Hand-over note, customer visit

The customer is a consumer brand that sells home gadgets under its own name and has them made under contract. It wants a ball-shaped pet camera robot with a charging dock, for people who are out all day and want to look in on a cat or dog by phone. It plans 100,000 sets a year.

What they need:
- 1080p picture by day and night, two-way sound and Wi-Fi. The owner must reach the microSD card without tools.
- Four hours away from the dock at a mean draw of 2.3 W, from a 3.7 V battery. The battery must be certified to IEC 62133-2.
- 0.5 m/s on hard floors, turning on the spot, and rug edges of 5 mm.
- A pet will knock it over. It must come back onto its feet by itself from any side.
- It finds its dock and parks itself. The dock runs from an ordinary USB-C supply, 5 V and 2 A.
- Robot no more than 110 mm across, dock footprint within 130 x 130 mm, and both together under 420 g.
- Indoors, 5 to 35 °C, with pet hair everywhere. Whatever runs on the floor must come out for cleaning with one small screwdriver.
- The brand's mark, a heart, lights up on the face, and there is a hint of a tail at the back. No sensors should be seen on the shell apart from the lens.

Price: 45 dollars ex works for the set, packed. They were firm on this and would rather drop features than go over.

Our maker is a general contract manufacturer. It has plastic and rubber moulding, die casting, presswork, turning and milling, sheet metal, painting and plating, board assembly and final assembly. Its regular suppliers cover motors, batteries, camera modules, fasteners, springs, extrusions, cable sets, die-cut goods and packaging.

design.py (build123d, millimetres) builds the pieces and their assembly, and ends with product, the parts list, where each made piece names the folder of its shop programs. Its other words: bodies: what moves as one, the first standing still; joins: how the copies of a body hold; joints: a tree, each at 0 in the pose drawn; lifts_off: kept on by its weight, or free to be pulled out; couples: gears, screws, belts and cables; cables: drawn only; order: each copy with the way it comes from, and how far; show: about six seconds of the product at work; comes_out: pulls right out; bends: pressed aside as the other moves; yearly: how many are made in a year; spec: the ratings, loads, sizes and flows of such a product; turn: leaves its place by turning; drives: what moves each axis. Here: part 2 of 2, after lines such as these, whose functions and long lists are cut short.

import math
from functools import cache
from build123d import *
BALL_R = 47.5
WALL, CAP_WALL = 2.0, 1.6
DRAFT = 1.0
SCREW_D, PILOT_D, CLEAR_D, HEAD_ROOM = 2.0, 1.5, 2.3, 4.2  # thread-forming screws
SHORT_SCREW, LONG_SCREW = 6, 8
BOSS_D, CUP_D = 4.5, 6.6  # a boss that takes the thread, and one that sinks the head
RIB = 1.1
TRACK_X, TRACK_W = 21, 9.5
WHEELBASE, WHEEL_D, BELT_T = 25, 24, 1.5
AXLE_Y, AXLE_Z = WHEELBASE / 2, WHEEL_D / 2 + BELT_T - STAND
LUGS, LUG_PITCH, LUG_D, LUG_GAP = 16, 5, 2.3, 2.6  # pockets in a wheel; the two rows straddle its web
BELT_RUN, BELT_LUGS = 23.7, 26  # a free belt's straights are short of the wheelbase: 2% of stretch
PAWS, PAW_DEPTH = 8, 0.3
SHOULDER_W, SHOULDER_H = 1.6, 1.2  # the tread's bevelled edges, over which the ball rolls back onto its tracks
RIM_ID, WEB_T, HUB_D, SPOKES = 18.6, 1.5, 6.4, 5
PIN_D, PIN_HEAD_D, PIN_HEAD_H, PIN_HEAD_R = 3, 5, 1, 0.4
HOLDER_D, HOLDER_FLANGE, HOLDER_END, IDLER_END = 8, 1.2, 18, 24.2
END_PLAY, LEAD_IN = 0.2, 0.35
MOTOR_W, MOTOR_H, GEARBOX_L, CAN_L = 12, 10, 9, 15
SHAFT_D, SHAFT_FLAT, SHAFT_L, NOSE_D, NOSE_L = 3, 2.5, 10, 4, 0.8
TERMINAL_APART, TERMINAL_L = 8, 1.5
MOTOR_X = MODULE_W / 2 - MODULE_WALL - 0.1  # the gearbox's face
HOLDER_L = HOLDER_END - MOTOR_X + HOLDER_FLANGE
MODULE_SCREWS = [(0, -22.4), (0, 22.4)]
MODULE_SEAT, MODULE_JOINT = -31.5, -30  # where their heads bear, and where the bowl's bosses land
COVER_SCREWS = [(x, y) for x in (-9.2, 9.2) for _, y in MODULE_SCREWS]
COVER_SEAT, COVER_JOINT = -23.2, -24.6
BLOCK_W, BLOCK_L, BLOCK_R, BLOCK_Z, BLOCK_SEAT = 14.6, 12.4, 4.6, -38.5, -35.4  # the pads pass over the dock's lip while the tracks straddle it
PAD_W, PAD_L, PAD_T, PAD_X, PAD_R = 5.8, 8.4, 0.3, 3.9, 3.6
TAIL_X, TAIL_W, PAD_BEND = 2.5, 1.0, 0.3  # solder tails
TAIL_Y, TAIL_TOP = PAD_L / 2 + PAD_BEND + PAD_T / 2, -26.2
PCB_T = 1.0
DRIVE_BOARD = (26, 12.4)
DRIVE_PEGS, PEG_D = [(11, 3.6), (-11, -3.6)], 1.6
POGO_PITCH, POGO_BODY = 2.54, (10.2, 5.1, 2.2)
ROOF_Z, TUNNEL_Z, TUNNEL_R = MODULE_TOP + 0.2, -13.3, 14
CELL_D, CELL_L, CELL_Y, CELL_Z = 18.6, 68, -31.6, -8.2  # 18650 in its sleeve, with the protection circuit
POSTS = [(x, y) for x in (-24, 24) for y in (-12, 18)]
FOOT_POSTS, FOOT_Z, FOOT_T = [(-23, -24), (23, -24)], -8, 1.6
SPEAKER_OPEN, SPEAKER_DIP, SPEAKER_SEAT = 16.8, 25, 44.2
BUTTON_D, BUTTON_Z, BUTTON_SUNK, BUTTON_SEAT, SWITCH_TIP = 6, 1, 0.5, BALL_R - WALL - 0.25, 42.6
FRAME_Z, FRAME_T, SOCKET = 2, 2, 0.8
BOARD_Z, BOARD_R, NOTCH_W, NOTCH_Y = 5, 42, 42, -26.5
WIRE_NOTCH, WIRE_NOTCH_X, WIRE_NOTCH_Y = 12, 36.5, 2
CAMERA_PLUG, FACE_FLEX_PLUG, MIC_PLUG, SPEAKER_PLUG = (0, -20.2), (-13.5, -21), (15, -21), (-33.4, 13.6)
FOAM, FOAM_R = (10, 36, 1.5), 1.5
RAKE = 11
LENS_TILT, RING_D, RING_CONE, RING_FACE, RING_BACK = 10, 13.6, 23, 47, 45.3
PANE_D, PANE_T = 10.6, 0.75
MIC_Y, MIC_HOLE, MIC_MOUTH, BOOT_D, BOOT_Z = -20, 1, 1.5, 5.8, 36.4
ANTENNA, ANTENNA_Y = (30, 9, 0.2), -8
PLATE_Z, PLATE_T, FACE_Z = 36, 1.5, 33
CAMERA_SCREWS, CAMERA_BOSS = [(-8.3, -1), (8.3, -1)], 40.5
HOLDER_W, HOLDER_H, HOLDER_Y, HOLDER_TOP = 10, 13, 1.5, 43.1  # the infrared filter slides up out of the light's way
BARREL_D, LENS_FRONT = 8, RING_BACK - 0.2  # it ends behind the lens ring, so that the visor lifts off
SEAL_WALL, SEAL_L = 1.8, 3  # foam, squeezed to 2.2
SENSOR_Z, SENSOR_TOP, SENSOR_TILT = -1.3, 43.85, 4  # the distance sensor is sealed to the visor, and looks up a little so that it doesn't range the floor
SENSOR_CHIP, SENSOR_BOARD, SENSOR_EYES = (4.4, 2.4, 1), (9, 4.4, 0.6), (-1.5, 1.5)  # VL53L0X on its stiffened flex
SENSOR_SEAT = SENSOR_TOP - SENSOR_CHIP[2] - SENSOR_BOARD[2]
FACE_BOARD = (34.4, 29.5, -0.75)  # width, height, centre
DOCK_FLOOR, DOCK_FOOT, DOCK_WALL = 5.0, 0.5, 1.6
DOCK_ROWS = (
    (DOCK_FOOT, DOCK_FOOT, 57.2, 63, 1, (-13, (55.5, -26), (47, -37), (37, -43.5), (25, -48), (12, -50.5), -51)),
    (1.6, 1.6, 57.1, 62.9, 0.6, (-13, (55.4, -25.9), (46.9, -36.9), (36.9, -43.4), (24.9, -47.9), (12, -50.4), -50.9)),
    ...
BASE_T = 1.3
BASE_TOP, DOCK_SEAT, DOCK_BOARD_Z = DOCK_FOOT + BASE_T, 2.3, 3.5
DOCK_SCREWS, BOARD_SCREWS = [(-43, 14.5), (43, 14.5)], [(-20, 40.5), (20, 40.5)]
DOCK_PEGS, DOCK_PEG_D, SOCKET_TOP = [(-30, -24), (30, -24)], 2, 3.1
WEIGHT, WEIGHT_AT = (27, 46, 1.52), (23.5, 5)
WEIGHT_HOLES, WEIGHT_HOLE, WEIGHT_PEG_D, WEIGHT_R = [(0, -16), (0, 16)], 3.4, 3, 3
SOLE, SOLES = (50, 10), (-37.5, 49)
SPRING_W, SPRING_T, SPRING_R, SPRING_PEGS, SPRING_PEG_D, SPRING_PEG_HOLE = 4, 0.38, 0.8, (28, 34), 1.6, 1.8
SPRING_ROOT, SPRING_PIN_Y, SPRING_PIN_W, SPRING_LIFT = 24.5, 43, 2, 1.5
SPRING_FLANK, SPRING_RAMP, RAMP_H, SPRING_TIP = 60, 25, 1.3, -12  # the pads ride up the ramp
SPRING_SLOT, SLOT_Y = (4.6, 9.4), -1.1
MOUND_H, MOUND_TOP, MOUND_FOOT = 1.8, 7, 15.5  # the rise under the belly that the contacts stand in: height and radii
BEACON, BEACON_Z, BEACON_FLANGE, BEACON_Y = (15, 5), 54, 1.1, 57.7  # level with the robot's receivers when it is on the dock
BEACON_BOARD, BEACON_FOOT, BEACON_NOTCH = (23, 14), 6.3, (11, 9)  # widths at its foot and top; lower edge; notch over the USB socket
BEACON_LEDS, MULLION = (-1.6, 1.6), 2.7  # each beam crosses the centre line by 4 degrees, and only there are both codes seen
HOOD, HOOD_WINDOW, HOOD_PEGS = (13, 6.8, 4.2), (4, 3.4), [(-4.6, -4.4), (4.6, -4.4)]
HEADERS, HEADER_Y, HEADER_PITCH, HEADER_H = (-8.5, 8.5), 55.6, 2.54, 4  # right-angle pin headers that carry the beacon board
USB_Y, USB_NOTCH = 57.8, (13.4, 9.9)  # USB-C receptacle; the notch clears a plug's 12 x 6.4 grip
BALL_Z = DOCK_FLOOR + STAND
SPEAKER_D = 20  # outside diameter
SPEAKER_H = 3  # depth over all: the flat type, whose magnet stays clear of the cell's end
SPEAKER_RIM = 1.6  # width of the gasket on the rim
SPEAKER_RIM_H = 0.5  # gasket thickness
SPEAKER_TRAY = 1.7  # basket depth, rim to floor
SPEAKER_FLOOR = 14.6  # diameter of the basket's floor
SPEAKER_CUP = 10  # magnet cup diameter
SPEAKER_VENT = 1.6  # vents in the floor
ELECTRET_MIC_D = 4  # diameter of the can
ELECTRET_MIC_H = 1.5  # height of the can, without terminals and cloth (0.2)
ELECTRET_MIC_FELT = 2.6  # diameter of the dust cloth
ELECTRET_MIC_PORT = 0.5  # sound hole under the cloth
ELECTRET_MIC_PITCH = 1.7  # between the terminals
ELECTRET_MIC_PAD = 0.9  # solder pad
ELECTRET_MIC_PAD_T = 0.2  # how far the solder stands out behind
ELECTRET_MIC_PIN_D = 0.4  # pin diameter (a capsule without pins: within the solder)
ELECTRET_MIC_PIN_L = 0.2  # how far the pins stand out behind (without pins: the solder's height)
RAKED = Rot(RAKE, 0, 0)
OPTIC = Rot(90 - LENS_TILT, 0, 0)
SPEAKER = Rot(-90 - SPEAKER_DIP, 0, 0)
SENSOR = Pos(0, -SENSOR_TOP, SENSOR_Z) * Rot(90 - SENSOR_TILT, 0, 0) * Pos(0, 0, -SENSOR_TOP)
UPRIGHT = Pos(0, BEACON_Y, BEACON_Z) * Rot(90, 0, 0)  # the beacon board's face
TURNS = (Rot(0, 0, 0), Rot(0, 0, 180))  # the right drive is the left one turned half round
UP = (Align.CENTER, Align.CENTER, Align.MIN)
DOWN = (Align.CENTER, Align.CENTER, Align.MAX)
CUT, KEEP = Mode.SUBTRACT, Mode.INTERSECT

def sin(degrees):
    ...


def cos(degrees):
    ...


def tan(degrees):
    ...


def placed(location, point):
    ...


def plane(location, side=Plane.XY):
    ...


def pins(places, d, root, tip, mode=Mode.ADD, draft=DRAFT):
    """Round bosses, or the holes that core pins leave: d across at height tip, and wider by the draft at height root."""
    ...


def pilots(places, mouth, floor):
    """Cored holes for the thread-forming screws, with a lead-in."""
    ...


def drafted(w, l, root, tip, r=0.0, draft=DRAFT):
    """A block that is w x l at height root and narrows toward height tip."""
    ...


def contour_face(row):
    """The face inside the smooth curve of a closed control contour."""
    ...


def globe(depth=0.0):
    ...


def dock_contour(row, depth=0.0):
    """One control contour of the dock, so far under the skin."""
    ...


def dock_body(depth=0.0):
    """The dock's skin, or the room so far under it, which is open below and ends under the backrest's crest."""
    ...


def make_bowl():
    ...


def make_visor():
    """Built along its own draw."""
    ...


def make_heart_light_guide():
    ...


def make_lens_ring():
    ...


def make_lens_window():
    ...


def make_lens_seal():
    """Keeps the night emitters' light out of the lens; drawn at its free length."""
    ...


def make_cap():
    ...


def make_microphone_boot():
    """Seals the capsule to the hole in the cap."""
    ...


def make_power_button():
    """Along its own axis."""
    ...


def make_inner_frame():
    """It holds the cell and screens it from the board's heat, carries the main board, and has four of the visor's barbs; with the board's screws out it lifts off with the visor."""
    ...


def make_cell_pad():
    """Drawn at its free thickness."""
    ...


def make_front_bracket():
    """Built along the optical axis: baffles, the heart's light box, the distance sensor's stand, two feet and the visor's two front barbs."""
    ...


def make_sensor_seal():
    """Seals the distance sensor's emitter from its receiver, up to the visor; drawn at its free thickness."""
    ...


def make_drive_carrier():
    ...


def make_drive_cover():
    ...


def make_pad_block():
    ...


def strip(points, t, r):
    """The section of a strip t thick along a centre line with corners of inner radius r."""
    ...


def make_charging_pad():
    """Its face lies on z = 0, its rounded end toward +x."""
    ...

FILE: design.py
def wheel_disc(hub_from, hub_to):
    """Rim, web, spokes and hub; +z is the outer side."""
    r, half = WHEEL_D / 2, TRACK_W / 2
    lean = half * tan(DRAFT)
    with BuildPart() as disc:
        with BuildSketch(Plane.XZ):
            Polygon((0, hub_from), (HUB_D / 2 - lean, hub_from), (HUB_D / 2, -WEB_T / 2), (RIM_ID / 2, -WEB_T / 2), (RIM_ID / 2 + 2 * lean, -half), (r - lean, -half), (r, 0),
                    (r - lean, half), (RIM_ID / 2 + 0.7, half), (RIM_ID / 2, half - 1.5), (RIM_ID / 2 - lean, WEB_T / 2), (HUB_D / 2, WEB_T / 2), (HUB_D / 2 - lean, hub_to), (0, hub_to), align=None)
        revolve(axis=Axis.Z)
        with PolarLocations((RIM_ID + HUB_D) / 4, SPOKES):
            add(drafted((RIM_ID - HUB_D) / 2 + 1, RIB + 0.1, 0, hub_to - 0.3))
        pockets = [(r * cos(360 * k / LUGS), r * sin(360 * k / LUGS)) for k in range(LUGS)]
        for side in (-1, 1):
            pins(pockets, LUG_D + 0.3, side * half, side * (LUG_GAP / 2 - 0.2), CUT)
    return disc.part


def make_drive_wheel():
    with BuildPart() as wheel:
        add(wheel_disc(-TRACK_W / 2, IDLER_END - TRACK_X))
        with BuildSketch():  # D bore, 0.08 tight on the motor's 3 mm shaft
            Circle(SHAFT_D / 2 - 0.04)
            with Locations((0, SHAFT_FLAT - SHAFT_D / 2 - 0.04)):
                Rectangle(SHAFT_D, SHAFT_D, align=(Align.CENTER, Align.MIN), mode=CUT)
        extrude(amount=TRACK_W, both=True, mode=CUT)
        pins([(0, 0)], SHAFT_D - 0.1, -TRACK_W / 2, 0.45 - TRACK_W / 2, CUT, 45)
    return wheel.part


def make_idler_wheel():
    start, end = HOLDER_END + END_PLAY - TRACK_X, IDLER_END - TRACK_X
    with BuildPart() as wheel:
        add(wheel_disc(start, end))
        pins([(0, 0)], PIN_D + 0.2, start, end, CUT, 0)
        pins([(0, 0)], PIN_D + 0.15, end, end - LEAD_IN, CUT, 45)
    return wheel.part


def make_idler_holder():
    """The flange's inner face lies on z = 0."""
    with BuildPart() as holder:
        Box(MOTOR_H, MOTOR_H, HOLDER_FLANGE, align=UP)
        pins([(0, 0)], HOLDER_D - 0.1, HOLDER_FLANGE, HOLDER_L, draft=0.6)
        pins([(0, 0)], PIN_D - 0.08, 0, HOLDER_L, CUT, 0)
        pins([(0, 0)], PIN_D - 0.1, HOLDER_L, HOLDER_L - LEAD_IN, CUT, 45)
    return holder.part


PIN_L = IDLER_END + END_PLAY - HOLDER_END + HOLDER_L  # pressed home on the anvil, flush with the holder's back


def make_idler_pin():
    """Headed, and knurled where it is pressed into the holder."""
    with BuildPart() as pin:
        Cylinder(PIN_D / 2, PIN_L, align=DOWN)
        chamfer(pin.edges().group_by(Axis.Z)[0], LEAD_IN)
        Cylinder(PIN_HEAD_D / 2, PIN_HEAD_H, align=UP)
        fillet(pin.edges().group_by(Axis.Z)[-1], PIN_HEAD_R)
    return pin.part


def round_belt(share, r):
    """The place so far round the belt from the middle of one end, r from the wheels' axes: x outward, y along it."""
    quarter = math.pi * (WHEEL_D + BELT_T) / 4
    turn, s = divmod(share * (2 * BELT_RUN + 4 * quarter) - quarter, BELT_RUN + 2 * quarter)
    on = Pos(BELT_RUN / 2 - s, 0) * Rot(0, 0, 90) if s < BELT_RUN else Pos(-BELT_RUN / 2, 0) * Rot(0, 0, 90 + 90 * (s - BELT_RUN) / quarter)
    return Rot(0, 0, 180 * turn) * on * Pos(r, 0)


def make_track_belt():
    """It lies flat, long along x; drawn at its free length."""
    r, out = WHEEL_D / 2, WHEEL_D / 2 + BELT_T
    with BuildPart() as prints:
        for k in range(PAWS):
            with BuildSketch(plane(round_belt((k + 0.5) / PAWS, out), Plane.YZ)):
                with Locations((-1, 0)):
                    RegularPolygon(1.9, 3)
                fillet(vertices(), 0.6)
                with Locations([(2.5 * cos(a) - 0.7, 2.2 * sin(a)) for a in (-66, -22, 22, 66)]):
                    Ellipse(0.75, 0.48)
            extrude(amount=1, both=True)
        with BuildSketch():
            SlotCenterToCenter(BELT_RUN, 2 * (out - PAW_DEPTH))
        extrude(amount=TRACK_W, both=True, mode=CUT)
    with BuildPart() as room:
        with BuildSketch():
            SlotCenterToCenter(BELT_RUN, WHEEL_D)
        extrude(amount=TRACK_W, both=True)
        lugs = [tuple(round_belt(k / BELT_LUGS, r).position)[:2] for k in range(BELT_LUGS)]
        for side in (-1, 1):
            pins(lugs, LUG_D, side * LUG_GAP / 2, side * (TRACK_W / 2 - 0.7), CUT, 0)
    with BuildPart() as belt:
        with BuildSketch():
            SlotCenterToCenter(BELT_RUN, 2 * out)
        extrude(amount=TRACK_W / 2, both=True)
        for end in belt.faces().filter_by(Plane.XY):
            chamfer(end.edges(), SHOULDER_H, SHOULDER_W, reference=end)
        add(room.part, mode=CUT)
        add(prints.part, mode=CUT)
    return belt.part


# ---------------------------------------------------------------- circuit boards, bare

def make_main_board():
    with BuildPart() as board:
        with BuildSketch():
            Circle(BOARD_R)
            with Locations((0, NOTCH_Y)):
                RectangleRounded(NOTCH_W, BOARD_R, 1, align=(Align.CENTER, Align.MAX), mode=CUT)
            with Locations([(side * (WIRE_NOTCH_X + 5), WIRE_NOTCH_Y) for side in (-1, 1)]):
                RectangleRounded(10, WIRE_NOTCH, 1, mode=CUT)
            with Locations(POSTS):
                Circle(CLEAR_D / 2, mode=CUT)
        extrude(amount=PCB_T)
    return board.part


def make_face_board():
    with BuildPart() as board:
        with BuildSketch():
            with Locations((0, FACE_BOARD[2])):
                RectangleRounded(*FACE_BOARD[:2], 2)
            with Locations((0, HOLDER_Y)):
                RectangleRounded(HOLDER_W + 0.6, HOLDER_H + 0.6, 0.6, mode=CUT)
            with Locations(CAMERA_SCREWS):
                Circle(CLEAR_D / 2, mode=CUT)
        extrude(amount=PCB_T)
    return board.part


TAIL_HOLE, PEG_HOLE = 1.3, 1.8
PAD_TAILS = [(x, y) for x in (-TAIL_X, TAIL_X) for y in (-TAIL_Y, TAIL_Y)]


def make_drive_board():
    with BuildPart() as board:
        with BuildSketch():
            RectangleRounded(*DRIVE_BOARD, 1)
            with Locations(DRIVE_PEGS):
                Circle(PEG_HOLE / 2, mode=CUT)
            with Locations(PAD_TAILS):
                Circle(TAIL_HOLE / 2, mode=CUT)
        extrude(amount=PCB_T)
    return board.part


SPRING_HOLE, HEADER_HOLE, HOOD_PEG_HOLE = 2.2, 1.0, 1.7
SPRING_PINS = [(-PAD_X, SPRING_PIN_Y), (PAD_X, SPRING_PIN_Y)]
HEADER_PINS = [(x + side * HEADER_PITCH / 2, HEADER_Y) for x in HEADERS for side in (-1, 1)]
BEACON_PINS = [(x, DOCK_BOARD_Z + PCB_T + HEADER_H - BEACON_Z) for x, _ in HEADER_PINS]


def make_dock_board():
    half, front = BOARD_SCREWS[1][0] + 3.5, BOARD_SCREWS[1][1] - 3.2
    with BuildPart() as board:
        with BuildSketch():
            Polygon((-half, front), (half, front), (half, 54), (11, USB_Y + 2.3), (-11, USB_Y + 2.3), (-half, 54), align=None)
            fillet(vertices(), 1)
            for holes, d in ((BOARD_SCREWS, CLEAR_D), (SPRING_PINS, SPRING_HOLE), (HEADER_PINS, HEADER_HOLE)):
                with Locations(holes):
                    Circle(d / 2, mode=CUT)
        extrude(amount=PCB_T)
    return board.part


def make_beacon_board():
    """It stands upright in the backrest, with its origin between the two emitters."""
    (foot, head), low, notch = BEACON_BOARD, BEACON_FOOT - BEACON_Z, BEACON_NOTCH[1] - BEACON_Z
    half = [(BEACON_NOTCH[0] / 2, notch), (BEACON_NOTCH[0] / 2, low), (foot / 2, low), (foot / 2, low + 8), (head / 2, low + 20), (head / 2, HOOD[1] / 2)]
    with BuildPart() as board:
        with BuildSketch():
            Polygon(*half, *((-x, y) for x, y in half[::-1]), align=None)
            fillet(vertices(), 1)
            for holes, d in ((BEACON_PINS, HEADER_HOLE), (HOOD_PEGS, HOOD_PEG_HOLE)):
                with Locations(holes):
                    Circle(d / 2, mode=CUT)
        extrude(amount=PCB_T)
    return board.part


# ---------------------------------------------------------------- dock

@cache
def beacon_prism(grow=0.0, length=12):
    with BuildPart() as prism:
        with BuildSketch(Plane.XZ.offset(-BEACON_Y + 3)):
            with Locations((0, BEACON_Z)):
                RectangleRounded(BEACON[0] + 2 * grow, BEACON[1] + 2 * grow, 2 + grow)
        extrude(amount=length)
    return prism.part


@cache
def usb_notch(grow=0.0):
    with BuildPart() as notch:
        add(Pos(0, USB_Y + 5) * drafted(USB_NOTCH[0] + 2 * grow, 8, DOCK_FOOT - 1, USB_NOTCH[1] + grow, draft=3))
    return notch.part


@cache
def mound(depth=0.0):
    """The rise in the dock's floor, so far under the skin."""
    foot = DOCK_FLOOR - depth - 0.1
    top = DOCK_FLOOR - depth + MOUND_H
    with BuildPart() as rise:
        with BuildSketch(Plane.XZ):
            with BuildLine():
                Polyline((MOUND_TOP, top), (0, top), (0, foot), (MOUND_FOOT, foot))
                Spline((MOUND_TOP, top), (MOUND_FOOT, foot), tangents=((1, 0), (1, -0.15)))
            make_face()
        revolve(axis=Axis.Z)
    return rise.part


def make_dock_shell():
    with BuildPart() as inside:
        pins(DOCK_SCREWS, BOSS_D, 25, DOCK_BOARD_Z)
        pins(BOARD_SCREWS, BOSS_D, 25, DOCK_BOARD_Z + PCB_T)
        pins(DOCK_PEGS, DOCK_PEG_D, DOCK_FLOOR, DOCK_FOOT + 0.1, draft=0)
        add(Pos(0, sum(SPRING_PEGS) / 2) * drafted(2 * PAD_X + SPRING_W, RIB + 0.2, 10, BASE_TOP + SPRING_T))  # clamps the contacts
        add(dock_body(DOCK_WALL / 2), mode=KEEP)
    with BuildPart() as shell:
        add(dock_body())
        add(mound())
        add(dock_body(DOCK_WALL), mode=CUT)
        add(mound(DOCK_WALL), mode=CUT)
        add(inside.part)
        pilots(DOCK_SCREWS, DOCK_BOARD_Z, DOCK_SEAT + LONG_SCREW + 0.6)
        pilots(BOARD_SCREWS, DOCK_BOARD_Z + PCB_T, DOCK_SEAT + LONG_SCREW + 0.6)
        with Locations((-PAD_X, SLOT_Y, DOCK_FLOOR), (PAD_X, SLOT_Y, DOCK_FLOOR)):
            Box(*SPRING_SLOT, 2 * MOUND_H + 0.2, mode=CUT)
        add(beacon_prism(0.1), mode=CUT)
        add(usb_notch(), mode=CUT)
    return shell.part


def make_beacon_window():
    """Flush in the backrest."""
    with BuildPart() as window:
        add(dock_body(DOCK_WALL))
        add(beacon_prism(1.5), mode=KEEP)
        with BuildPart() as pane:
            add(dock_body())
            add(beacon_prism(), mode=KEEP)
        add(dock_body(DOCK_WALL + BEACON_FLANGE), mode=CUT)
    return window.part


def make_beacon_hood():
    """A chamber for each emitter; the mullion between their windows gives each beam its sharp inner edge."""
    (w, h, deep), (pane_w, pane_h) = HOOD, HOOD_WINDOW
    chamber = w / 2 - 1.5 * RIB
    with BuildPart() as hood:
        add(drafted(w, h, 0, deep, 0.8))
        for side in (-1, 1):
            add(Pos(side * (RIB + chamber) / 2, 0) * drafted(chamber, h - 2 * RIB, 0, deep - RIB), mode=CUT)
        with Locations([(side * (MULLION + pane_w) / 2 - side * 0.1, 0, deep) for side in (-1, 1)]):
            Box(pane_w - 0.2, pane_h, 2 * RIB, mode=CUT)
        for x, y in HOOD_PEGS:
            add(Pos(x, y + 0.2) * drafted(PEG_D + 1.2, PEG_D + 1.6, 0, RIB + 0.1))
        pins(HOOD_PEGS, PEG_D, 0, 0.1 - PCB_T, draft=0)
        chamfer(hood.edges().group_by(Axis.Z)[0], 0.3)
    return hood.part


WEIGHT_PLACES = [Pos(side * WEIGHT_AT[0], WEIGHT_AT[1], BASE_TOP) for side in (-1, 1)]


def make_dock_base():
    with BuildPart() as base:
        outline = contour_face([Vector(p.X, max(p.Y, 0.96 * p.Y, -46), DOCK_FOOT) for p in dock_contour(DOCK_ROWS[0], DOCK_WALL + 0.7)])  # clear of the ramp's low rim
        extrude(outline, amount=BASE_T, dir=(0, 0, 1))
        screws = DOCK_SCREWS + BOARD_SCREWS
        pins(screws, CUP_D, BASE_TOP, DOCK_BOARD_Z)
        pins([(-15, 54), (15, 54)], 2, BASE_TOP, DOCK_BOARD_Z)  # under the board's rear edge
        pins([(x, y) for x, _ in SPRING_PINS for y in SPRING_PEGS], SPRING_PEG_D, BASE_TOP, BASE_TOP + 1.2, draft=2)
        pins([tuple(placed(at, hole))[:2] for at in WEIGHT_PLACES for hole in WEIGHT_HOLES], WEIGHT_PEG_D, BASE_TOP, BASE_TOP + 1.3, draft=2)
        pins(screws, HEAD_ROOM, DOCK_FOOT, DOCK_SEAT, CUT)
        pins(screws, CLEAR_D, DOCK_SEAT, DOCK_BOARD_Z, CUT, 0)
        pins(DOCK_PEGS, BOSS_D + 0.5, BASE_TOP, SOCKET_TOP)  # they pilot the shell and prop its ramp
        pins(DOCK_PEGS, DOCK_PEG_D + 0.2, DOCK_FOOT, SOCKET_TOP, CUT, 0)
        pins(DOCK_PEGS, DOCK_PEG_D + 0.15, SOCKET_TOP, SOCKET_TOP - 0.3, CUT, 45)
    return base.part


def make_dock_weight():
    with BuildPart() as weight:
        with BuildSketch():
            RectangleRounded(*WEIGHT[:2], WEIGHT_R)
            with Locations(WEIGHT_HOLES):
                Circle(WEIGHT_HOLE / 2, mode=CUT)
        extrude(amount=WEIGHT[2])
    return weight.part


def make_dock_sole():
    with BuildPart() as sole:
        with BuildSketch():
            SlotOverall(*SOLE)
        extrude(amount=DOCK_FOOT)
    return sole.part


def spring_line():
    """Centre line (y, z) of a dock contact as the robot presses it: solder pin, anchor, arm, hump, ramp, and the tip that stops under the floor."""
    low, high = BASE_TOP + SPRING_T / 2, BALL_Z + BLOCK_Z - PAD_T - SPRING_T / 2
    knee = low + (SPRING_ROOT - 4.4) * tan(SPRING_LIFT)
    foot = 1.2 + (high - knee) / tan(SPRING_FLANK)
    root = (foot + (knee - low) / tan(SPRING_LIFT), low)
    ramp = -1.2 - RAMP_H / tan(SPRING_RAMP)
    toe = ramp - (high - RAMP_H - knee) / tan(SPRING_FLANK)
    return [(SPRING_PIN_Y, DOCK_BOARD_Z + PCB_T + 0.8), (SPRING_PIN_Y, low), root, (foot, knee), (1.2, high), (-1.2, high), (ramp, high - RAMP_H), (toe, knee), (SPRING_TIP, knee)]


SPRING_NECK = SPRING_PIN_Y - 3  # from here to its end the strip is as narrow as the pin


def make_dock_contact_spring():
    with BuildPart() as contact:
        extrude(Plane.YZ * strip(spring_line(), SPRING_T, SPRING_R), amount=SPRING_W / 2, both=True)
        with Locations([(side * (SPRING_W + SPRING_PIN_W) / 2, SPRING_NECK + 5) for side in (-1, 1)]):
            Box(SPRING_W, 10, 20, mode=CUT)
        pins([(0, y) for y in SPRING_PEGS], SPRING_PEG_HOLE, 0, DOCK_FLOOR, CUT, 0)
    return contact.part


# ---------------------------------------------------------------- bought parts

def make_screw(length):
    """Pan-head thread-forming screw, 2 mm."""
    with BuildPart() as screw:
        Cylinder(1.9, 1.66, align=UP)
        fillet(screw.edges().group_by(Axis.Z)[-1], 0.7)
        with Locations((0, 0, 1.66)):
            Box(2.2, 0.45, 1.8, mode=CUT)
            Box(0.45, 2.2, 1.8, mode=CUT)
        Cylinder(SCREW_D / 2, length - 1.6, align=DOWN)
        with Locations((0, 0, -length)):
            Cone(0.2, SCREW_D / 2, 1.6, align=UP)
    return screw.part


def make_gearmotor():
    """The gearbox's face lies on z = 0."""
    end = -GEARBOX_L - CAN_L
    with BuildPart() as motor:
        Box(MOTOR_W, MOTOR_H, 1.5, align=DOWN)
        with Locations((0, 0, -GEARBOX_L)):
            Box(MOTOR_W, MOTOR_H, 1, align=UP)
        with Locations((MOTOR_W / 2 - 1.1, 1.1 - MOTOR_H / 2, -0.5), (1.1 - MOTOR_W / 2, MOTOR_H / 2 - 1.1, -0.5)):
            Cylinder(1, GEARBOX_L - 1, align=DOWN)  # posts between the plates
        with Locations((-1.8, -1.8, 0.8 - GEARBOX_L)):
            Cylinder(2.9, 3.2, align=UP)  # a middle gear
        Cylinder(NOSE_D / 2, NOSE_L, align=UP)
        Cylinder(SHAFT_D / 2 + 0.03, 4, mode=CUT)
        with BuildSketch(Plane.XY.offset(-GEARBOX_L)):
            Circle(MOTOR_W / 2)
            Rectangle(MOTOR_W + 1, MOTOR_H, mode=KEEP)
        extrude(amount=-CAN_L)
        with Locations((0, 0, end)):
            Cylinder(2.5, 1, align=DOWN)  # rear bearing
            with GridLocations(TERMINAL_APART, 1, 2, 1):
                Box(0.4, 1.8, TERMINAL_L, align=DOWN)
    return motor.part


def make_gearmotor_shaft():
    with BuildPart() as shaft:
        with Locations((0, 0, -4.5)):
            Cylinder(SHAFT_D / 2, SHAFT_L + 4.5, align=UP)
        with Locations((0, SHAFT_FLAT - SHAFT_D / 2, NOSE_L + 0.2)):
            Box(SHAFT_D, SHAFT_D, SHAFT_L, align=(Align.CENTER, Align.MIN, Align.MIN), mode=CUT)
        with BuildSketch(Plane.XY.offset(-4.5)):
            Circle(3.3)
            with PolarLocations(3.5, 22):
                Rectangle(0.9, 0.5)  # teeth of the last gear
        extrude(amount=2.8)
    return shaft.part


def make_spring_pin_connector():
    """Drawn at its working height."""
    with BuildPart() as connector:
        Box(*POGO_BODY, align=UP)
        with GridLocations(POGO_PITCH, POGO_PITCH, 4, 2):
            Cylinder(0.75, 4.4, align=UP)
            Cylinder(0.5, ROOF_Z - AXLE_Z - PCB_T, align=UP)
    return connector.part


def make_target_connector():
    with BuildPart() as connector:
        Box(*POGO_BODY, align=UP)
        Box(POGO_BODY[0] + 2.8, POGO_BODY[1], 0.8, align=UP)
        with GridLocations(POGO_PITCH, POGO_PITCH, 4, 2):
            Cylinder(0.4, POGO_BODY[2] + 0.4, align=UP)
    return connector.part


def make_cell():
    with BuildPart() as cell:
        Cylinder(CELL_D / 2, CELL_L, align=UP)
        fillet(cell.edges().filter_by(GeomType.CIRCLE), 0.6)
    return cell.part


def make_speaker_basket():
    a, b, g = SPEAKER_D / 2 - SPEAKER_RIM - 0.8, SPEAKER_FLOOR / 2, -SPEAKER_RIM_H
    with BuildPart() as basket:
        with BuildSketch(Plane.XZ):  # 0.5 mm sheet, pressed to a tray with a flat rim
            with BuildLine():
                Polyline((0, -SPEAKER_TRAY), (b, -SPEAKER_TRAY), (a, g), (SPEAKER_D / 2, g), (SPEAKER_D / 2, g - 0.5), (a + 0.5, g - 0.5), (b + 0.4, -SPEAKER_TRAY - 0.5), (0, -SPEAKER_TRAY - 0.5), close=True)
            make_face()
        revolve(axis=Axis.Z)
        with PolarLocations((SPEAKER_CUP + SPEAKER_FLOOR) / 4, 6):
            Cylinder(SPEAKER_VENT / 2, 100, mode=Mode.SUBTRACT)
        with Locations((0, 0, -SPEAKER_H)):
            Cylinder(SPEAKER_CUP / 2, SPEAKER_H - SPEAKER_TRAY, align=(Align.CENTER, Align.CENTER, Align.MIN))  # the magnet in its cup
        fillet(basket.edges().group_by(Axis.Z)[0], 0.5)
    return basket.part


def make_speaker_cone():
    a, g, c = SPEAKER_D / 2 - SPEAKER_RIM, -SPEAKER_RIM_H, SPEAKER_CUP * 0.36
    roll, low = 0.07 * SPEAKER_D, -SPEAKER_TRAY + 0.6
    with BuildPart() as cone:
        with BuildSketch(Plane.XZ):  # rim, roll, cone and dome: one curve drawn twice, 0.25 mm apart
            with BuildLine():
                for up in (0, 0.25):
                    Line((a - 0.02, g + up), (a - 0.8, g + up))
                    ThreePointArc((a - 0.8, g + up), (a - 0.8 - roll / 2, g + up + 0.1 * roll), (a - 0.8 - roll, g + up))
                    Line((a - 0.8 - roll, g + up), (c, low + up))
                    ThreePointArc((c, low + up), (c / 2, low + up + 0.19 * c), (0, low + up + 0.25 * c))
                Line((a - 0.02, g), (a - 0.02, g + 0.25))
                Line((0, low + 0.25 * c), (0, low + 0.25 * c + 0.25))
            make_face()
        revolve(axis=Axis.Z)
    return cone.part


def make_speaker_gasket():
    with BuildPart() as gasket:
        Cylinder(SPEAKER_D / 2, SPEAKER_RIM_H, align=(Align.CENTER, Align.CENTER, Align.MAX))
        Cylinder(SPEAKER_D / 2 - SPEAKER_RIM, SPEAKER_RIM_H, align=(Align.CENTER, Align.CENTER, Align.MAX), mode=Mode.SUBTRACT)
    return gasket.part


def make_speaker_terminals():
    wide = (SPEAKER_FLOOR - SPEAKER_CUP) / 2 - 0.6
    with BuildPart() as terminals:
        with Locations((0, -(SPEAKER_FLOOR + SPEAKER_CUP) / 4, -SPEAKER_TRAY - 0.5)):
            Box(SPEAKER_CUP * 0.38, wide, 0.6, align=(Align.CENTER, Align.CENTER, Align.MAX))
        with Locations((-SPEAKER_CUP * 0.1, -(SPEAKER_FLOOR + SPEAKER_CUP) / 4, -SPEAKER_TRAY - 1.1), (SPEAKER_CUP * 0.1, -(SPEAKER_FLOOR + SPEAKER_CUP) / 4, -SPEAKER_TRAY - 1.1)):
            Cylinder(min(wide, SPEAKER_CUP * 0.2) * 0.4, 0.2, align=(Align.CENTER, Align.CENTER, Align.MAX))  # solder
    return terminals.part


def make_electret_mic_can():
    with BuildPart() as can:
        Cylinder(ELECTRET_MIC_D / 2, ELECTRET_MIC_H, align=(Align.CENTER, Align.CENTER, Align.MIN))
        fillet(can.edges().group_by(Axis.Z)[-1], 0.25)
        fillet(can.edges().group_by(Axis.Z)[0], 0.15)  # the edge is rolled over the board
        Cylinder(ELECTRET_MIC_D / 2 - 0.6, 0.2, align=(Align.CENTER, Align.CENTER, Align.MIN), mode=Mode.SUBTRACT)
        with Locations((0, 0, 0.2)):
            Cylinder(ELECTRET_MIC_D / 2 - 0.2, ELECTRET_MIC_H - 0.4, align=(Align.CENTER, Align.CENTER, Align.MIN), mode=Mode.SUBTRACT)
        with Locations((0, 0, ELECTRET_MIC_H)):
            Cylinder(ELECTRET_MIC_PORT / 2, 1, mode=Mode.SUBTRACT)
    return can.part


def make_electret_mic_cloth():
    with BuildPart() as cloth:
        with Locations((0, 0, ELECTRET_MIC_H)):
            Cylinder(ELECTRET_MIC_FELT / 2, 0.2, align=(Align.CENTER, Align.CENTER, Align.MIN))
    return cloth.part


def make_electret_mic_board():
    with BuildPart() as board:
        with Locations((0, 0, 0.2)):
            Cylinder(ELECTRET_MIC_D / 2 - 0.2, 0.4, align=(Align.CENTER, Align.CENTER, Align.MIN))
    return board.part


def make_electret_mic_terminals():
    with BuildPart() as terminals:
        with Locations((-ELECTRET_MIC_PITCH / 2, 0, 0.2), (ELECTRET_MIC_PITCH / 2, 0, 0.2)):
            Cylinder(ELECTRET_MIC_PAD / 2, ELECTRET_MIC_PAD_T + 0.2, align=(Align.CENTER, Align.CENTER, Align.MAX))
            Cylinder(ELECTRET_MIC_PIN_D / 2, ELECTRET_MIC_PIN_L + 0.2, align=(Align.CENTER, Align.CENTER, Align.MAX))
        with Locations((ELECTRET_MIC_PITCH / 2, 0, 0.2)):  # the track that joins ground to the can
            Box(ELECTRET_MIC_D / 2 - 0.6 - ELECTRET_MIC_PITCH / 2, ELECTRET_MIC_PAD / 2, 0.05, align=(Align.MIN, Align.CENTER, Align.MAX))
    return terminals.part


def make_antenna():
    """As it lies stuck under the cap."""
    with BuildPart() as antenna:
        with Locations((0, ANTENNA_Y, 0)):
            Box(*ANTENNA[:2], BALL_R, align=UP)
        add(globe(CAP_WALL), mode=KEEP)
        add(globe(CAP_WALL + ANTENNA[2]), mode=CUT)
    return antenna.part


def make_camera_board():
    with BuildPart() as board:
        with BuildSketch(Plane.XY.offset(FACE_Z - PCB_T)):
            with Locations((0, HOLDER_Y)):
                RectangleRounded(22, HOLDER_H + 2, 1)
            with Locations(CAMERA_SCREWS):
                Circle(CLEAR_D / 2, mode=CUT)
        extrude(amount=PCB_T)
    return board.part


def make_camera_barrel():
    """Holder with the infrared filter's switcher, and M8 lens."""
    with BuildPart() as barrel:
        add(Pos(0, HOLDER_Y) * drafted(HOLDER_W, HOLDER_H, FACE_Z, HOLDER_TOP, 0.6, 0))
        pins([(0, 0)], BARREL_D, HOLDER_TOP, LENS_FRONT, draft=0)
        pins([(0, 0)], 4.4, LENS_FRONT, LENS_FRONT - 0.8, CUT, 55)
    return barrel.part


def make_camera_lens():
    with BuildPart() as glass:
        with BuildSketch(Plane.XZ):
            with BuildLine():
                edge = Polyline((0, LENS_FRONT - 0.1), (0, LENS_FRONT - 0.8), (2.1, LENS_FRONT - 0.8))
                RadiusArc(edge @ 0, edge @ 1, 3.5)
            make_face()
        revolve(axis=Axis.Z)
    return glass.part


def make_distance_sensor():
    """Its back lies on z = 0."""
    with BuildPart() as sensor:
        Box(*SENSOR_BOARD, align=UP)
        with Locations((0, 0, SENSOR_BOARD[2])):
            Box(*SENSOR_CHIP, align=UP)
        with Locations([(x, 0, SENSOR_TOP - SENSOR_SEAT) for x in SENSOR_EYES]):
            Cylinder(0.25, 0.2, mode=CUT)
    return sensor.part


def make_power_switch():
    """Right-angle tactile switch hanging under the board: its tip lies on y = 0, the board on z = 0."""
    with BuildPart() as switch:
        with Locations((0, -1.25, 0)):
            Box(7.2, 3.6, 7, align=(Align.CENTER, Align.MAX, Align.MAX))
            with Locations((-3.45, 0, 0), (3.45, 0, 0)):
                Box(0.3, 5.6, 4, align=(Align.CENTER, Align.MAX, Align.MAX))
        with Locations((0, 0, BUTTON_Z - BOARD_Z)):
            Cylinder(1.75, 1.25, rotation=(90, 0, 0), align=UP)
    return switch.part

def make_pin_header():
    """Two ways, right-angled; it stands on z = 0, and its pins point to +y."""
    with BuildPart() as header:
        Box(2 * HEADER_PITCH, 2.5, 2.5, align=UP)
        for side in (-1, 1):
            pin = strip([(0, -PCB_T - 0.8), (0, HEADER_H), (BEACON_Y + PCB_T + 0.8 - HEADER_Y, HEADER_H)], 0.64, 0.3)
            extrude(Plane.YZ.offset(side * HEADER_PITCH / 2) * pin, amount=0.32, both=True)
    return header.part


# ---------------------------------------------------------------- assembly

ROBOT = Pos(0, 0, BALL_Z)
OUTWARD = Rot(0, 90, 0) * Rot(0, 0, 90)  # a wheel's own z, along its axle
FLIP = Rot(180, 0, 0)
SPEAKER_AT, MIC_AT = ROBOT * SPEAKER * Pos(0, 0, SPEAKER_SEAT), ROBOT * Pos(0, MIC_Y, BOOT_Z + 0.4)


def driven(x):
    """Places on the two motor axles, x from the middle: left rear, right front."""
    return [ROBOT * turn * Pos(x, AXLE_Y, AXLE_Z) * OUTWARD for turn in TURNS]


def idling(x):
    """Places on the two idler axles: left front, right rear."""
    return [ROBOT * turn * Pos(x, -AXLE_Y, AXLE_Z) * OUTWARD for turn in TURNS]


if __name__ == "__main__":
    short_screw, long_screw = make_screw(SHORT_SCREW), make_screw(LONG_SCREW)
    motor, motor_shaft, drive_wheel, idler_wheel = make_gearmotor(), make_gearmotor_shaft(), make_drive_wheel(), make_idler_wheel()
    idler_holder, idler_pin, belt, charging_pad = make_idler_holder(), make_idler_pin(), make_track_belt(), make_charging_pad()
    dock_weight, dock_sole, dock_contact, pin_header = make_dock_weight(), make_dock_sole(), make_dock_contact_spring(), make_pin_header()
    assembly = Compound(children=[
        ROBOT * make_bowl(),  # Bowl-1
        ROBOT * RAKED * make_visor(),  # Visor-1
        ROBOT * make_cap(),  # Cap-1
        ROBOT * RAKED * make_heart_light_guide(),  # Heart light guide-1
        ROBOT * OPTIC * make_lens_ring(),  # Lens ring-1
        ROBOT * OPTIC * Pos(0, 0, RING_FACE - PANE_T) * make_lens_window(),  # Lens window-1
        ROBOT * OPTIC * Pos(0, 0, (HOLDER_TOP + RING_BACK - SEAL_L) / 2) * make_lens_seal(),  # Lens seal-1
        ROBOT * OPTIC * make_front_bracket(),  # Front bracket-1
        ROBOT * OPTIC * Pos(0, 0, FACE_Z) * make_face_board(),  # Face board-1
        ROBOT * OPTIC * make_camera_board(),  # Camera board-1
        ROBOT * OPTIC * make_camera_barrel(),  # Camera barrel-1
        ROBOT * OPTIC * make_camera_lens(),  # Camera lens-1
        ROBOT * SENSOR * Pos(0, 0, SENSOR_SEAT) * make_distance_sensor(),  # Distance sensor-1
        ROBOT * SENSOR * Pos(0, 0, SENSOR_TOP) * make_sensor_seal(),  # Sensor seal-1
        ROBOT * make_inner_frame(),  # Inner frame-1
        ROBOT * Pos(0, CELL_Y + CELL_L / 2, FRAME_Z - FOAM[2]) * make_cell_pad(),  # Cell pad-1
        ROBOT * Pos(0, 0, BOARD_Z) * make_main_board(),  # Main board-1
        ROBOT * Pos(0, SWITCH_TIP, BOARD_Z) * make_power_switch(),  # Power switch-1
        ROBOT * Pos(0, 0, BUTTON_Z) * Rot(-90, 0, 0) * make_power_button(),  # Power button-1
        ROBOT * Pos(0, CELL_Y, CELL_Z) * Rot(-90, 0, 0) * make_cell(),  # Cell-1
        SPEAKER_AT * make_speaker_basket(),  # Speaker basket-1
        SPEAKER_AT * make_speaker_cone(),  # Speaker cone-1
        SPEAKER_AT * make_speaker_gasket(),  # Speaker gasket-1
        SPEAKER_AT * make_speaker_terminals(),  # Speaker terminals-1
        ROBOT * make_microphone_boot(),  # Microphone boot-1
        MIC_AT * make_electret_mic_can(),  # Microphone can-1
        MIC_AT * make_electret_mic_cloth(),  # Microphone cloth-1
        MIC_AT * make_electret_mic_board(),  # Microphone board-1
        MIC_AT * make_electret_mic_terminals(),  # Microphone terminals-1
        ROBOT * make_antenna(),  # Antenna-1
        ROBOT * Pos(0, 0, ROOF_Z) * make_target_connector(),  # Target connector-1
        ROBOT * make_drive_carrier(),  # Drive carrier-1
        ROBOT * make_drive_cover(),  # Drive cover-1
        ROBOT * Pos(0, 0, AXLE_Z) * make_drive_board(),  # Drive board-1
        ROBOT * Pos(0, 0, AXLE_Z + PCB_T) * make_spring_pin_connector(),  # Spring-pin connector-1
        ROBOT * make_pad_block(),  # Pad block-1
        *[ROBOT * turn * Pos(PAD_X, 0, BLOCK_Z - PAD_T) * charging_pad for turn in TURNS],  # Charging pad
        *[place * motor for place in driven(MOTOR_X)],  # Gearmotor
        *[place * motor_shaft for place in driven(MOTOR_X)],  # Gearmotor shaft
        *[place * drive_wheel for place in driven(TRACK_X)],  # Drive wheel
        *[place * idler_holder for place in idling(MOTOR_X - HOLDER_FLANGE)],  # Idler holder
        *[place * idler_wheel for place in idling(TRACK_X)],  # Idler wheel
        *[place * idler_pin for place in idling(IDLER_END + END_PLAY)],  # Idler pin
        *[ROBOT * Pos(x, 0, AXLE_Z) * TURNS[1] * OUTWARD * belt for x in (TRACK_X, -TRACK_X)],  # Track belt
        *[ROBOT * Pos(x, y, COVER_SEAT) * short_screw for x, y in COVER_SCREWS],  # Cover screw
        *[ROBOT * Pos(x, y, MODULE_SEAT) * FLIP * long_screw for x, y in MODULE_SCREWS],  # Module screw
        *[ROBOT * OPTIC * Pos(x, y, FACE_Z - PCB_T) * FLIP * long_screw for x, y in CAMERA_SCREWS],  # Camera screw
        *[ROBOT * Pos(x, y, FOOT_Z + FOOT_T) * short_screw for x, y in FOOT_POSTS],  # Bracket screw
        *[ROBOT * Pos(x, y, BOARD_Z + PCB_T) * long_screw for x, y in POSTS],  # Board screw
        Location() * make_dock_shell(),  # Dock shell-1
        Location() * make_dock_base(),  # Dock base-1
        Location() * make_beacon_window(),  # Beacon window-1
        Pos(0, 0, DOCK_BOARD_Z) * make_dock_board(),  # Dock board-1
        UPRIGHT * Pos(0, 0, -PCB_T) * make_beacon_board(),  # Beacon board-1
        UPRIGHT * make_beacon_hood(),  # Beacon hood-1
        *[Pos(x, HEADER_Y, DOCK_BOARD_Z + PCB_T) * pin_header for x in HEADERS],  # Pin header
        *[Pos(x, 0, 0) * dock_contact for x, _ in SPRING_PINS],  # Dock contact spring
        *[place * dock_weight for place in WEIGHT_PLACES],  # Dock weight
        *[Pos(0, y, 0) * dock_sole for y in SOLES],  # Dock sole
        *[Pos(x, y, DOCK_SEAT) * FLIP * long_screw for x, y in DOCK_SCREWS + BOARD_SCREWS],  # Dock screw
    ])


def copies(name, count=2):
    return [f"{name}-{k + 1}" for k in range(count)]


def made(name, material, finish, **more):
    return {name: {"folder": name.lower().replace(" ", "_"), "material": material, "finish": finish, **more}}


def bought(name, what, material, finish, grams, **more):
    return {name: {"bought": what, "material": material, "finish": finish, "grams": grams, **more}}


def put(what, way=None, travel=None, **more):
    step = {"put": what if isinstance(what, list) else [what], **more}
    return {**step, "from": list(way), "travel": travel} if way else step


def lead(d, finish, points, turn=TURNS[0]):
    """A cable inside the robot, through points given from the ball's centre."""
    way = [placed(ROBOT * turn, p) for p in points]
    return {"d": d, "finish": finish, "through": [["robot", list(p), list((b - a).normalized())] for a, p, b in zip([way[0], *way], way, [*way[1:], way[-1]])]}


WHITE, BLACK, GLOSS = "#f4f4f4 plastic", "#1a1a1a plastic", "#08080a glossy plastic"
ABOVE, BELOW = (0, 0, 1), (0, 0, -1)
SIDES = ((1, "left", (1, 0, 0)), (2, "right", (-1, 0, 0)))  # copy, name and the way outward
AHEAD, BEHIND, DRAW = (0, -cos(LENS_TILT), sin(LENS_TILT)), (0, cos(LENS_TILT), -sin(LENS_TILT)), (0, -sin(RAKE), cos(RAKE))
GEARMOTOR = "micro metal gear motor N20, brushed, 3.7 V, 30:1, 500 rpm, 0.6 A at stall, with two leads and a JST ACH plug"
CAMERA = "camera module 1080p, M8 wide-angle lens, IR-cut filter switcher 3.3 V 25 ohm, 24-way flex 40 mm"
LOUDSPEAKER, CAPSULE = "flat film loudspeaker 20 x 3, 8 ohm, 0.5 W", "electret microphone capsule 4 x 1.5, solder pads, -42 dB"
SPEAKER_PARTS = [f"Speaker {part}-1" for part in ("basket", "cone", "gasket", "terminals")]
MIC_PARTS = [f"Microphone {part}-1" for part in ("can", "cloth", "board", "terminals")]
WHEELS = {"left drive wheel": driven(TRACK_X)[0], "right drive wheel": driven(TRACK_X)[1], "left idler": idling(TRACK_X)[0], "right idler": idling(TRACK_X)[1]}
TOP_SPEED = 600  # mm/s
PER_MM = 360 / (LUGS * LUG_PITCH)  # degrees of a wheel for each millimetre run
RUN, SPIN = 80, 180
PER_DEGREE = PER_MM * math.radians(TRACK_X)


def pose(run, turn, seconds):
    wheels = {f"{name} drive wheel": run * PER_MM + side * turn * PER_DEGREE for name, side in (("left", -1), ("right", 1))}
    return {"move": {"drive.slide": run, "drive.turn": turn, **wheels}, "seconds": seconds}


product = {
    "name": "Tracked ball pet companion camera robot with charging dock",
    "yearly": 100000,
    "pieces": {
        **made("Bowl", "ABS", WHITE),
        **made("Visor", "PC", GLOSS),  # infrared-passing black
        **made("Cap", "ABS", WHITE),
        **made("Heart light guide", "PC", "#8fe9f0 plastic"),
        **made("Lens ring", "ABS", "#202020 plastic"),
        **made("Lens window", "PC", "clear"),
        **made("Lens seal", "foam", "black"),
        **made("Sensor seal", "foam", "black"),
        **made("Front bracket", "ABS", BLACK),
        **made("Face board", "FR4", "black"),
        **made("Inner frame", "ABS", BLACK),
        **made("Cell pad", "foam", "black"),
        **made("Main board", "FR4", "black"),
        **made("Power button", "silicone", "#dcdcdc rubber"),
        **made("Microphone boot", "silicone", "black rubber"),
        **made("Drive carrier", "zinc", "#f4f4f4 paint"),
        **made("Drive cover", "ABS", WHITE),
        **made("Drive board", "FR4", "black"),
        **made("Pad block", "ABS", BLACK),
        **made("Charging pad", "brass C260", "gold"),
        **made("Drive wheel", "acetal (POM)", BLACK),
        **made("Idler holder", "acetal (POM)", WHITE),
        **made("Idler wheel", "acetal (POM)", BLACK),
        **made("Idler pin", "cold-heading steel C10C", "nickel"),
        **made("Track belt", "silicone", "#202020 rubber"),
        **made("Dock shell", "ABS", WHITE),
        **made("Dock base", "ABS", WHITE),
        **made("Beacon window", "PC", GLOSS),
        **made("Dock board", "FR4", "green"),
        **made("Beacon board", "FR4", "black"),
        **made("Beacon hood", "ABS", BLACK),
        **made("Dock contact spring", "phosphor bronze", "gold", flexible=True),
        **made("Dock weight", "steel DC01", "zinc steel"),
        **made("Dock sole", "rubber EPDM", "grey rubber"),
        **bought("Gearmotor", GEARMOTOR, "steel", "zinc steel", 8.5),
        **bought("Gearmotor shaft", GEARMOTOR, "steel", "steel", 1.5),
        **bought("Cell", "lithium-ion cell 18650, 3.7 V 3.4 Ah, with protection circuit, thermistor and three-wire lead", "steel", "#3a3a3e plastic", 50),
        **bought("Camera board", CAMERA, "FR4", "green", 0.8),
        **bought("Camera barrel", CAMERA, "PC", BLACK, 2.5),
        **bought("Camera lens", CAMERA, "glass", "#1c2438 glossy plastic", 0.015),
        **bought("Speaker basket", LOUDSPEAKER, "zinc steel", "zinc steel", 2.4),
        **bought("Speaker cone", LOUDSPEAKER, "paper or polyester film", "black", 0.08, flexible=True),
        **bought("Speaker gasket", LOUDSPEAKER, "grey board", "grey", 0.04),
        **bought("Speaker terminals", LOUDSPEAKER, "epoxy board with solder pads", "green", 0.01),
        **bought("Microphone can", CAPSULE, "aluminium", "aluminium", 0.03),
        **bought("Microphone cloth", CAPSULE, "polyester cloth", "black", 0.0003),
        **bought("Microphone board", CAPSULE, "glass epoxy board", "green", 0.015),
        **bought("Microphone terminals", CAPSULE, "tinned copper", "tin", 0.002),
        **bought("Antenna", "self-adhesive flex antenna 30 x 9, 2.4 GHz, with U.FL lead", "PET", "black", 0.3, flexible=True),
        **bought("Distance sensor", "time-of-flight sensor module VL53L0X, self-adhesive, on a 6-way flex 15 mm", "FR4", "black", 0.1),
        **bought("Power switch", "right-angle tactile switch 6 x 6, 2.6 N", "PA6", BLACK, 0.4),
        **bought("Spring-pin connector", "spring-pin connector 2 x 4, 2.54 mm, 2 A a pin", "brass", "gold", 0.5),
        **bought("Target connector", "target connector 2 x 4, 2.54 mm, 2 A a pin, on a 10-way flex", "PBT-GF30", BLACK, 0.4),
        **bought("Pin header", "right-angle pin header 1 x 2, 2.54 mm", "brass", "tin", 0.12),
        **{f"{name} screw": {"bought": f"TAPPING 2x{SHORT_SCREW}"} for name in ("Cover", "Bracket")},
        **{f"{name} screw": {"bought": f"TAPPING 2x{LONG_SCREW}"} for name in ("Module", "Camera", "Board", "Dock")},
    },
    "bodies": {
        "dock": ["Dock shell-1"],
        "robot": [
            *(f"{name}-1" for name in (
                "Bowl", "Visor", "Cap", "Heart light guide", "Lens ring", "Lens window", "Lens seal", "Front bracket", "Face board", "Camera board", "Camera barrel", "Camera lens",
                "Distance sensor", "Sensor seal", "Inner frame", "Cell pad", "Main board", "Power switch", "Power button", "Cell", "Microphone boot", "Antenna",
                "Target connector", "Drive carrier", "Drive cover", "Drive board", "Spring-pin connector", "Pad block")),
            *(copy for name in ("Charging pad", "Gearmotor", "Idler holder", "Idler pin", "Track belt", "Module screw", "Camera screw", "Bracket screw") for copy in copies(name)),
            *SPEAKER_PARTS, *MIC_PARTS, *copies("Cover screw", len(COVER_SCREWS)), *copies("Board screw", len(POSTS))],
        "left drive wheel": ["Drive wheel-1", "Gearmotor shaft-1"],
        "right drive wheel": ["Drive wheel-2", "Gearmotor shaft-2"],
        "left idler": ["Idler wheel-1"],
        "right idler": ["Idler wheel-2"],
    },
    "joins": [
        ["Visor-1", "Inner frame-1", "snap"], ["Visor-1", "Front bracket-1", "snap"], ["Cap-1", "Visor-1", "snap"],
        ["Heart light guide-1", "Visor-1", "glue"], ["Lens ring-1", "Visor-1", "glue"], ["Lens window-1", "Lens ring-1", "glue"],
        ["Speaker gasket-1", "Bowl-1", "glue"], ["Target connector-1", "Bowl-1", "glue"], ["Antenna-1", "Cap-1", "glue"], ["Cell pad-1", "Inner frame-1", "glue"],
        ["Microphone boot-1", "Cap-1", "press"], ["Microphone can-1", "Microphone boot-1", "press"],
        ["Distance sensor-1", "Front bracket-1", "glue"], ["Sensor seal-1", "Distance sensor-1", "glue"],
        ["Power switch-1", "Main board-1", "solder"], ["Spring-pin connector-1", "Drive board-1", "solder"],
        *([pad, "Drive board-1", "solder"] for pad in copies("Charging pad")),
        *([a, b, "press"] for pair in (("Drive wheel", "Gearmotor shaft"), ("Idler pin", "Idler holder")) for a, b in zip(*map(copies, pair))),
        ["Beacon window-1", "Dock shell-1", "glue"], ["Beacon hood-1", "Beacon board-1", "glue"],
        *([part, "Dock board-1", "solder"] for part in copies("Pin header") + copies("Dock contact spring")),
        *([header, "Beacon board-1", "solder"] for header in copies("Pin header")),
        *([sole, "Dock base-1", "glue"] for sole in copies("Dock sole")),
    ],
    "joints": [
        {"name": "drive", "type": "turn-slide", "on": "dock", "moves": "robot", "at": [0, 0, DOCK_FLOOR], "axis": [0, -1, 0], "about": [0, 0, 1],
         "range": {"slide": [0, 200], "turn": [-SPIN, SPIN]}, "lifts_off": True, "comes_out": True},
        *({"name": name, "type": "hinge", "on": "robot", "moves": name, "at": list(at.position), "axis": [1, 0, 0]} for name, at in WHEELS.items()),
    ],
    "couples": [{"follows": f"{side} idler", "drive": f"{side} drive wheel", "between": [f"Idler wheel-{k}", f"Drive wheel-{k}"], "belt": f"Track belt-{k}"}
                for k, side, _ in SIDES],
    "drives": [{"joint": f"{side} drive wheel", "by": [f"Gearmotor-{k}", f"Gearmotor shaft-{k}"], "rated": 0.006, "peak": 0.025, "speed": round(TOP_SPEED * PER_MM)}
               for k, side, _ in SIDES],
    "bends": [[spring, pad] for spring, pad in zip(copies("Dock contact spring"), copies("Charging pad")[::-1])],
    # Dock: 5 V 2 A from USB-C, through a resettable fuse to the two contact springs and the beacon board.
    # Charging: 5 V 1 A from the belly pads, over the drive board and the module flex, to the main board; a transistor blocks a robot set down backwards.
    # On the dock the system rail is fed from the 5 V and parted from the cell, which takes 0.6 A with the camera on and 1 A without; the charge ends by the cell's own current, and stops when the thermistor reads 45 °C.
    # A second diode carries the rail from the cell while that transistor turns on, and a divider on the 5 V tells the controller that the robot is docked.
    # System rail: 3.7 V, 0.6 A mean and 2 A peak; it feeds the two H-bridges, the amplifier and the converters. The cell has a three-wire lead (plus, minus, thermistor).
    # The power button or the dock starts the 3.3 V converter and the controller holds it on; off, the robot draws about 15 microamps.
    # 3.3 V 0.5 A (logic, radio, night LEDs, infrared filter) and 0.9 V 0.8 A come from step-down converters, 2.8 V and 1.8 V for the camera from linear regulators.
    # Each motor (0.6 A at stall) hangs on an H-bridge of its own, over the module flex, the spring pins and its plug-in leads; shorting it is the brake.
    # The camera, the distance sensor and the face board (night LEDs, heart LED) have a flex each; speaker, microphone and antenna have plug-in leads.
    # There are no encoders and no stop button: the gyro holds the heading, and the controller puts the bridges to sleep on a tilt, a lost link, or a stall, which it reads at their shunts.
    "cables": [
        *(lead(0.7, "red plastic", [(-11.5, 8.3, -27.3), (-11.5, 6.4, -25.7), (-11.4, 2, -25.2), (-11.1, -0.7, -25.6), (-9.9, -1.5, -26), (-9, -0.8, -26.3), (-9, 0.4, -26.3)], turn) for turn in TURNS),
        *(lead(0.7, "black plastic", [(-11.85, 16.3, -27.3), (-11.85, 12.5, -25.9), (-11.9, 9, -25.2), (-12.2, 5, -24.5), (-12.1, 0.5, -24.3), (-10.6, -1.2, -24.2), (-8.7, -1.9, -25),
                                      (-7.8, -0.9, -26), (-7.8, 0.4, -26.3)], turn) for turn in TURNS),
        lead(0.3, "#c8862a plastic", [(0, 0, -18.4), (6, 0, -18.3), (10.2, 0, -16.3), (12.2, 0, -12), (15.5, 0, -9.5), (25, 1, -8.5), (35, 2, -5), (39.3, 2, 2), (38.6, 2, 6.5), (36, 2, 7.3), (33.5, 2, 7.2)]),
        *(lead(1.1, f"{colour} plastic", [(-9.4, y, -7.5), (-18, y, -7.5), (-30, y, -6.5), (-38.5, y, -1.5), (-40.6, y, 4), (-39, y, 8), (-35.5, y, 9.2), (-32, y, 9)])
          for colour, y in (("yellow", 0), ("black", 2), ("red", 4))),
        *(lead(0.7, f"{colour} plastic", [(x, 39.9, -11.7), (x / 2 - 4, 39.4, -10.7 + x / 3), (-9, 39, -10.8 + x / 2), (-16, 36, -9.5 + x / 2), (-26, 29.5, -6.5 + x / 2), (-35, 21 + x / 2, -2),
                                          (-39.8, 16.2 + x / 2, 3), (-40.2, 15 + x / 2, 6.6), (-38.5, 13.8 + x / 2, 7.6), (-36, SPEAKER_PLUG[1] + x / 2, 7.5)]) for colour, x in (("red", -1), ("black", 1))),
        lead(0.3, "#c8862a plastic", [(0, -30.1, 12.6), (0, -28.8, 16), (0, -27.5, 23), (0, -24, 27), (0, -20.8, 23.5), (0, -20.9, 16), (0, -20.9, 10)]),
        lead(0.3, "#e8e8e8 plastic", [(-11.5, -32, 20.1), (-11.5, -31, 23.5), (-11.7, -27, 25.5), (-12.2, -22.5, 23.5), (-12.8, -22.5, 18), (-13.3, -26.5, 13), (-13.5, -28.4, 9.2), (-13.5, -27.2, 7.3),
                                      (-13.5, -25, 7.1)]),
        lead(0.3, "#c8862a plastic", [(0, -42.7, -3.5), (0, -42.7, -6), (0, -41.6, -8.7), (0, -39.5, -10.1), (0, -37.5, -9.5), (0, -36.9, -7.7)]),
        *(lead(0.6, f"{colour} plastic", [(x, MIC_Y, BOOT_Z), (x - 0.6, -19, 31), (x - 9, -11, 27), (x - 13, 2, 25), (-3, 11 - x, 23), (10 - x, 4, 21), (14 - x, -11, 19), (15 - x, -20, 14.5),
                                          (15 - x / 2, -21, 10.4)])
          for colour, x in (("red", -0.85), ("black", 0.85))),
        lead(1.1, "black plastic", [(10, -8, 43.2), (13, -2, 40), (18, 8, 33), (10, 18, 30), (-6, 19, 28), (-12, 27, 22), (0, 35, 17), (12, 33.5, 13.5), (15, 29, 10.4), (15, 24.5, 9.6)]),
    ],
    "order": [
        put("Dock shell-1"),
        put("Beacon window-1", path=[[0, 2.5, 0], [0, 0, -60]]),
        {"group": "beacon", "steps": [put("Beacon board-1"), put("Beacon hood-1", (0, -1, 0), 3)]},
        {"group": "dock board", "steps": [put("Dock board-1"), put(copies("Pin header"), ABOVE, 5), put("@beacon", (0, 1, 0), 12)]},
        {"group": "dock floor", "steps": [put("Dock base-1"), put(copies("Dock weight") + copies("Dock contact spring"), ABOVE, 5), put("@dock board", ABOVE, 6)]},
        put("@dock floor", BELOW, 60),
        put(copies("Dock screw", 4), BELOW, 10),
        put(copies("Dock sole"), BELOW, 3),
        {"group": "drive board", "steps": [put("Drive board-1"), put("Spring-pin connector-1", ABOVE, 3), put("Pad block-1", BELOW, 5), put(copies("Charging pad"), BELOW, 16)]},
        *({"group": f"{side} motor set", "steps": [put([f"Gearmotor-{k}", f"Gearmotor shaft-{k}"]), put(f"Drive wheel-{k}", out, 15)]} for k, side, out in SIDES),
        *({"group": f"{side} idler set", "steps": [put(f"Idler holder-{k}"), put(f"Idler wheel-{k}", out, 15), put(f"Idler pin-{k}", out, 15)]} for k, side, out in SIDES),
        {"group": "drive module", "steps": [
            put("Drive carrier-1"), put("@drive board", ABOVE, 18),
            *(put(f"@{side} {unit} set", ABOVE, 28) for unit in ("motor", "idler") for _, side, _ in SIDES),
            put("Drive cover-1", ABOVE, 16), put(copies("Cover screw", 4), ABOVE, 10),
            put(copies("Track belt"), in_place="wound")]},  # endless, and stretched over the wheels from the side
        {"group": "camera", "steps": [put(["Camera board-1", "Camera barrel-1", "Camera lens-1"])]},
        {"group": "face", "steps": [
            put("Front bracket-1"), put("Face board-1", BEHIND, 18), put("@camera", BEHIND, 28), put(copies("Camera screw"), BEHIND, 12), put("Lens seal-1", AHEAD, 7),
            put("Distance sensor-1", (0, -1, 0), 6), put("Sensor seal-1", (0, -1, 0), 4)]},
        {"group": "frame", "steps": [put("Inner frame-1"), put("Cell pad-1", BELOW, 8)]},
        {"group": "main board", "steps": [put("Main board-1"), put("Power switch-1", BELOW, 4)]},
        {"group": "visor", "steps": [put("Visor-1"), put("Heart light guide-1", (0, cos(RAKE), sin(RAKE)), 12), put("Lens ring-1", AHEAD, 6), put("Lens window-1", AHEAD, 3)]},
        {"group": "cap", "steps": [put("Cap-1"), put("Antenna-1", BELOW, 30), put("Microphone boot-1", BELOW, 25), put(MIC_PARTS, BELOW, 25)]},
        {"group": "robot", "steps": [
            put("Bowl-1"), put("Target connector-1", BELOW, 20),
            put(SPEAKER_PARTS, path=[[0, -2.5 * cos(SPEAKER_DIP), 2.5 * sin(SPEAKER_DIP)], [0, 0, 40]]),
            put("Power button-1", path=[[0, -5, 0], [0, 0, 12]]),
            put("Cell-1", ABOVE, 28), put("@face", ABOVE, 30), put(copies("Bracket screw"), ABOVE, 30),
            put("@frame", ABOVE, 25), put("@main board", ABOVE, 25), put(copies("Board screw", 4), ABOVE, 20),
            put("@visor", DRAW, 45), put("@cap", ABOVE, 20),
            put("@drive module", BELOW, 28), put(copies("Module screw"), BELOW, 15)]},
        put("@robot", ABOVE, 45),
    ],
    "show": [{"light": True, "seconds": 0.3}, pose(RUN, 0, 1.4), pose(RUN, SPIN, 1), pose(RUN, -SPIN / 2, 1.3), pose(RUN, 0, 0.6), pose(0, 0, 1.4)],
    "spec": {"grams": 370, "volts": 3.7, "watts": 2.3, "run_hours": 4},
}
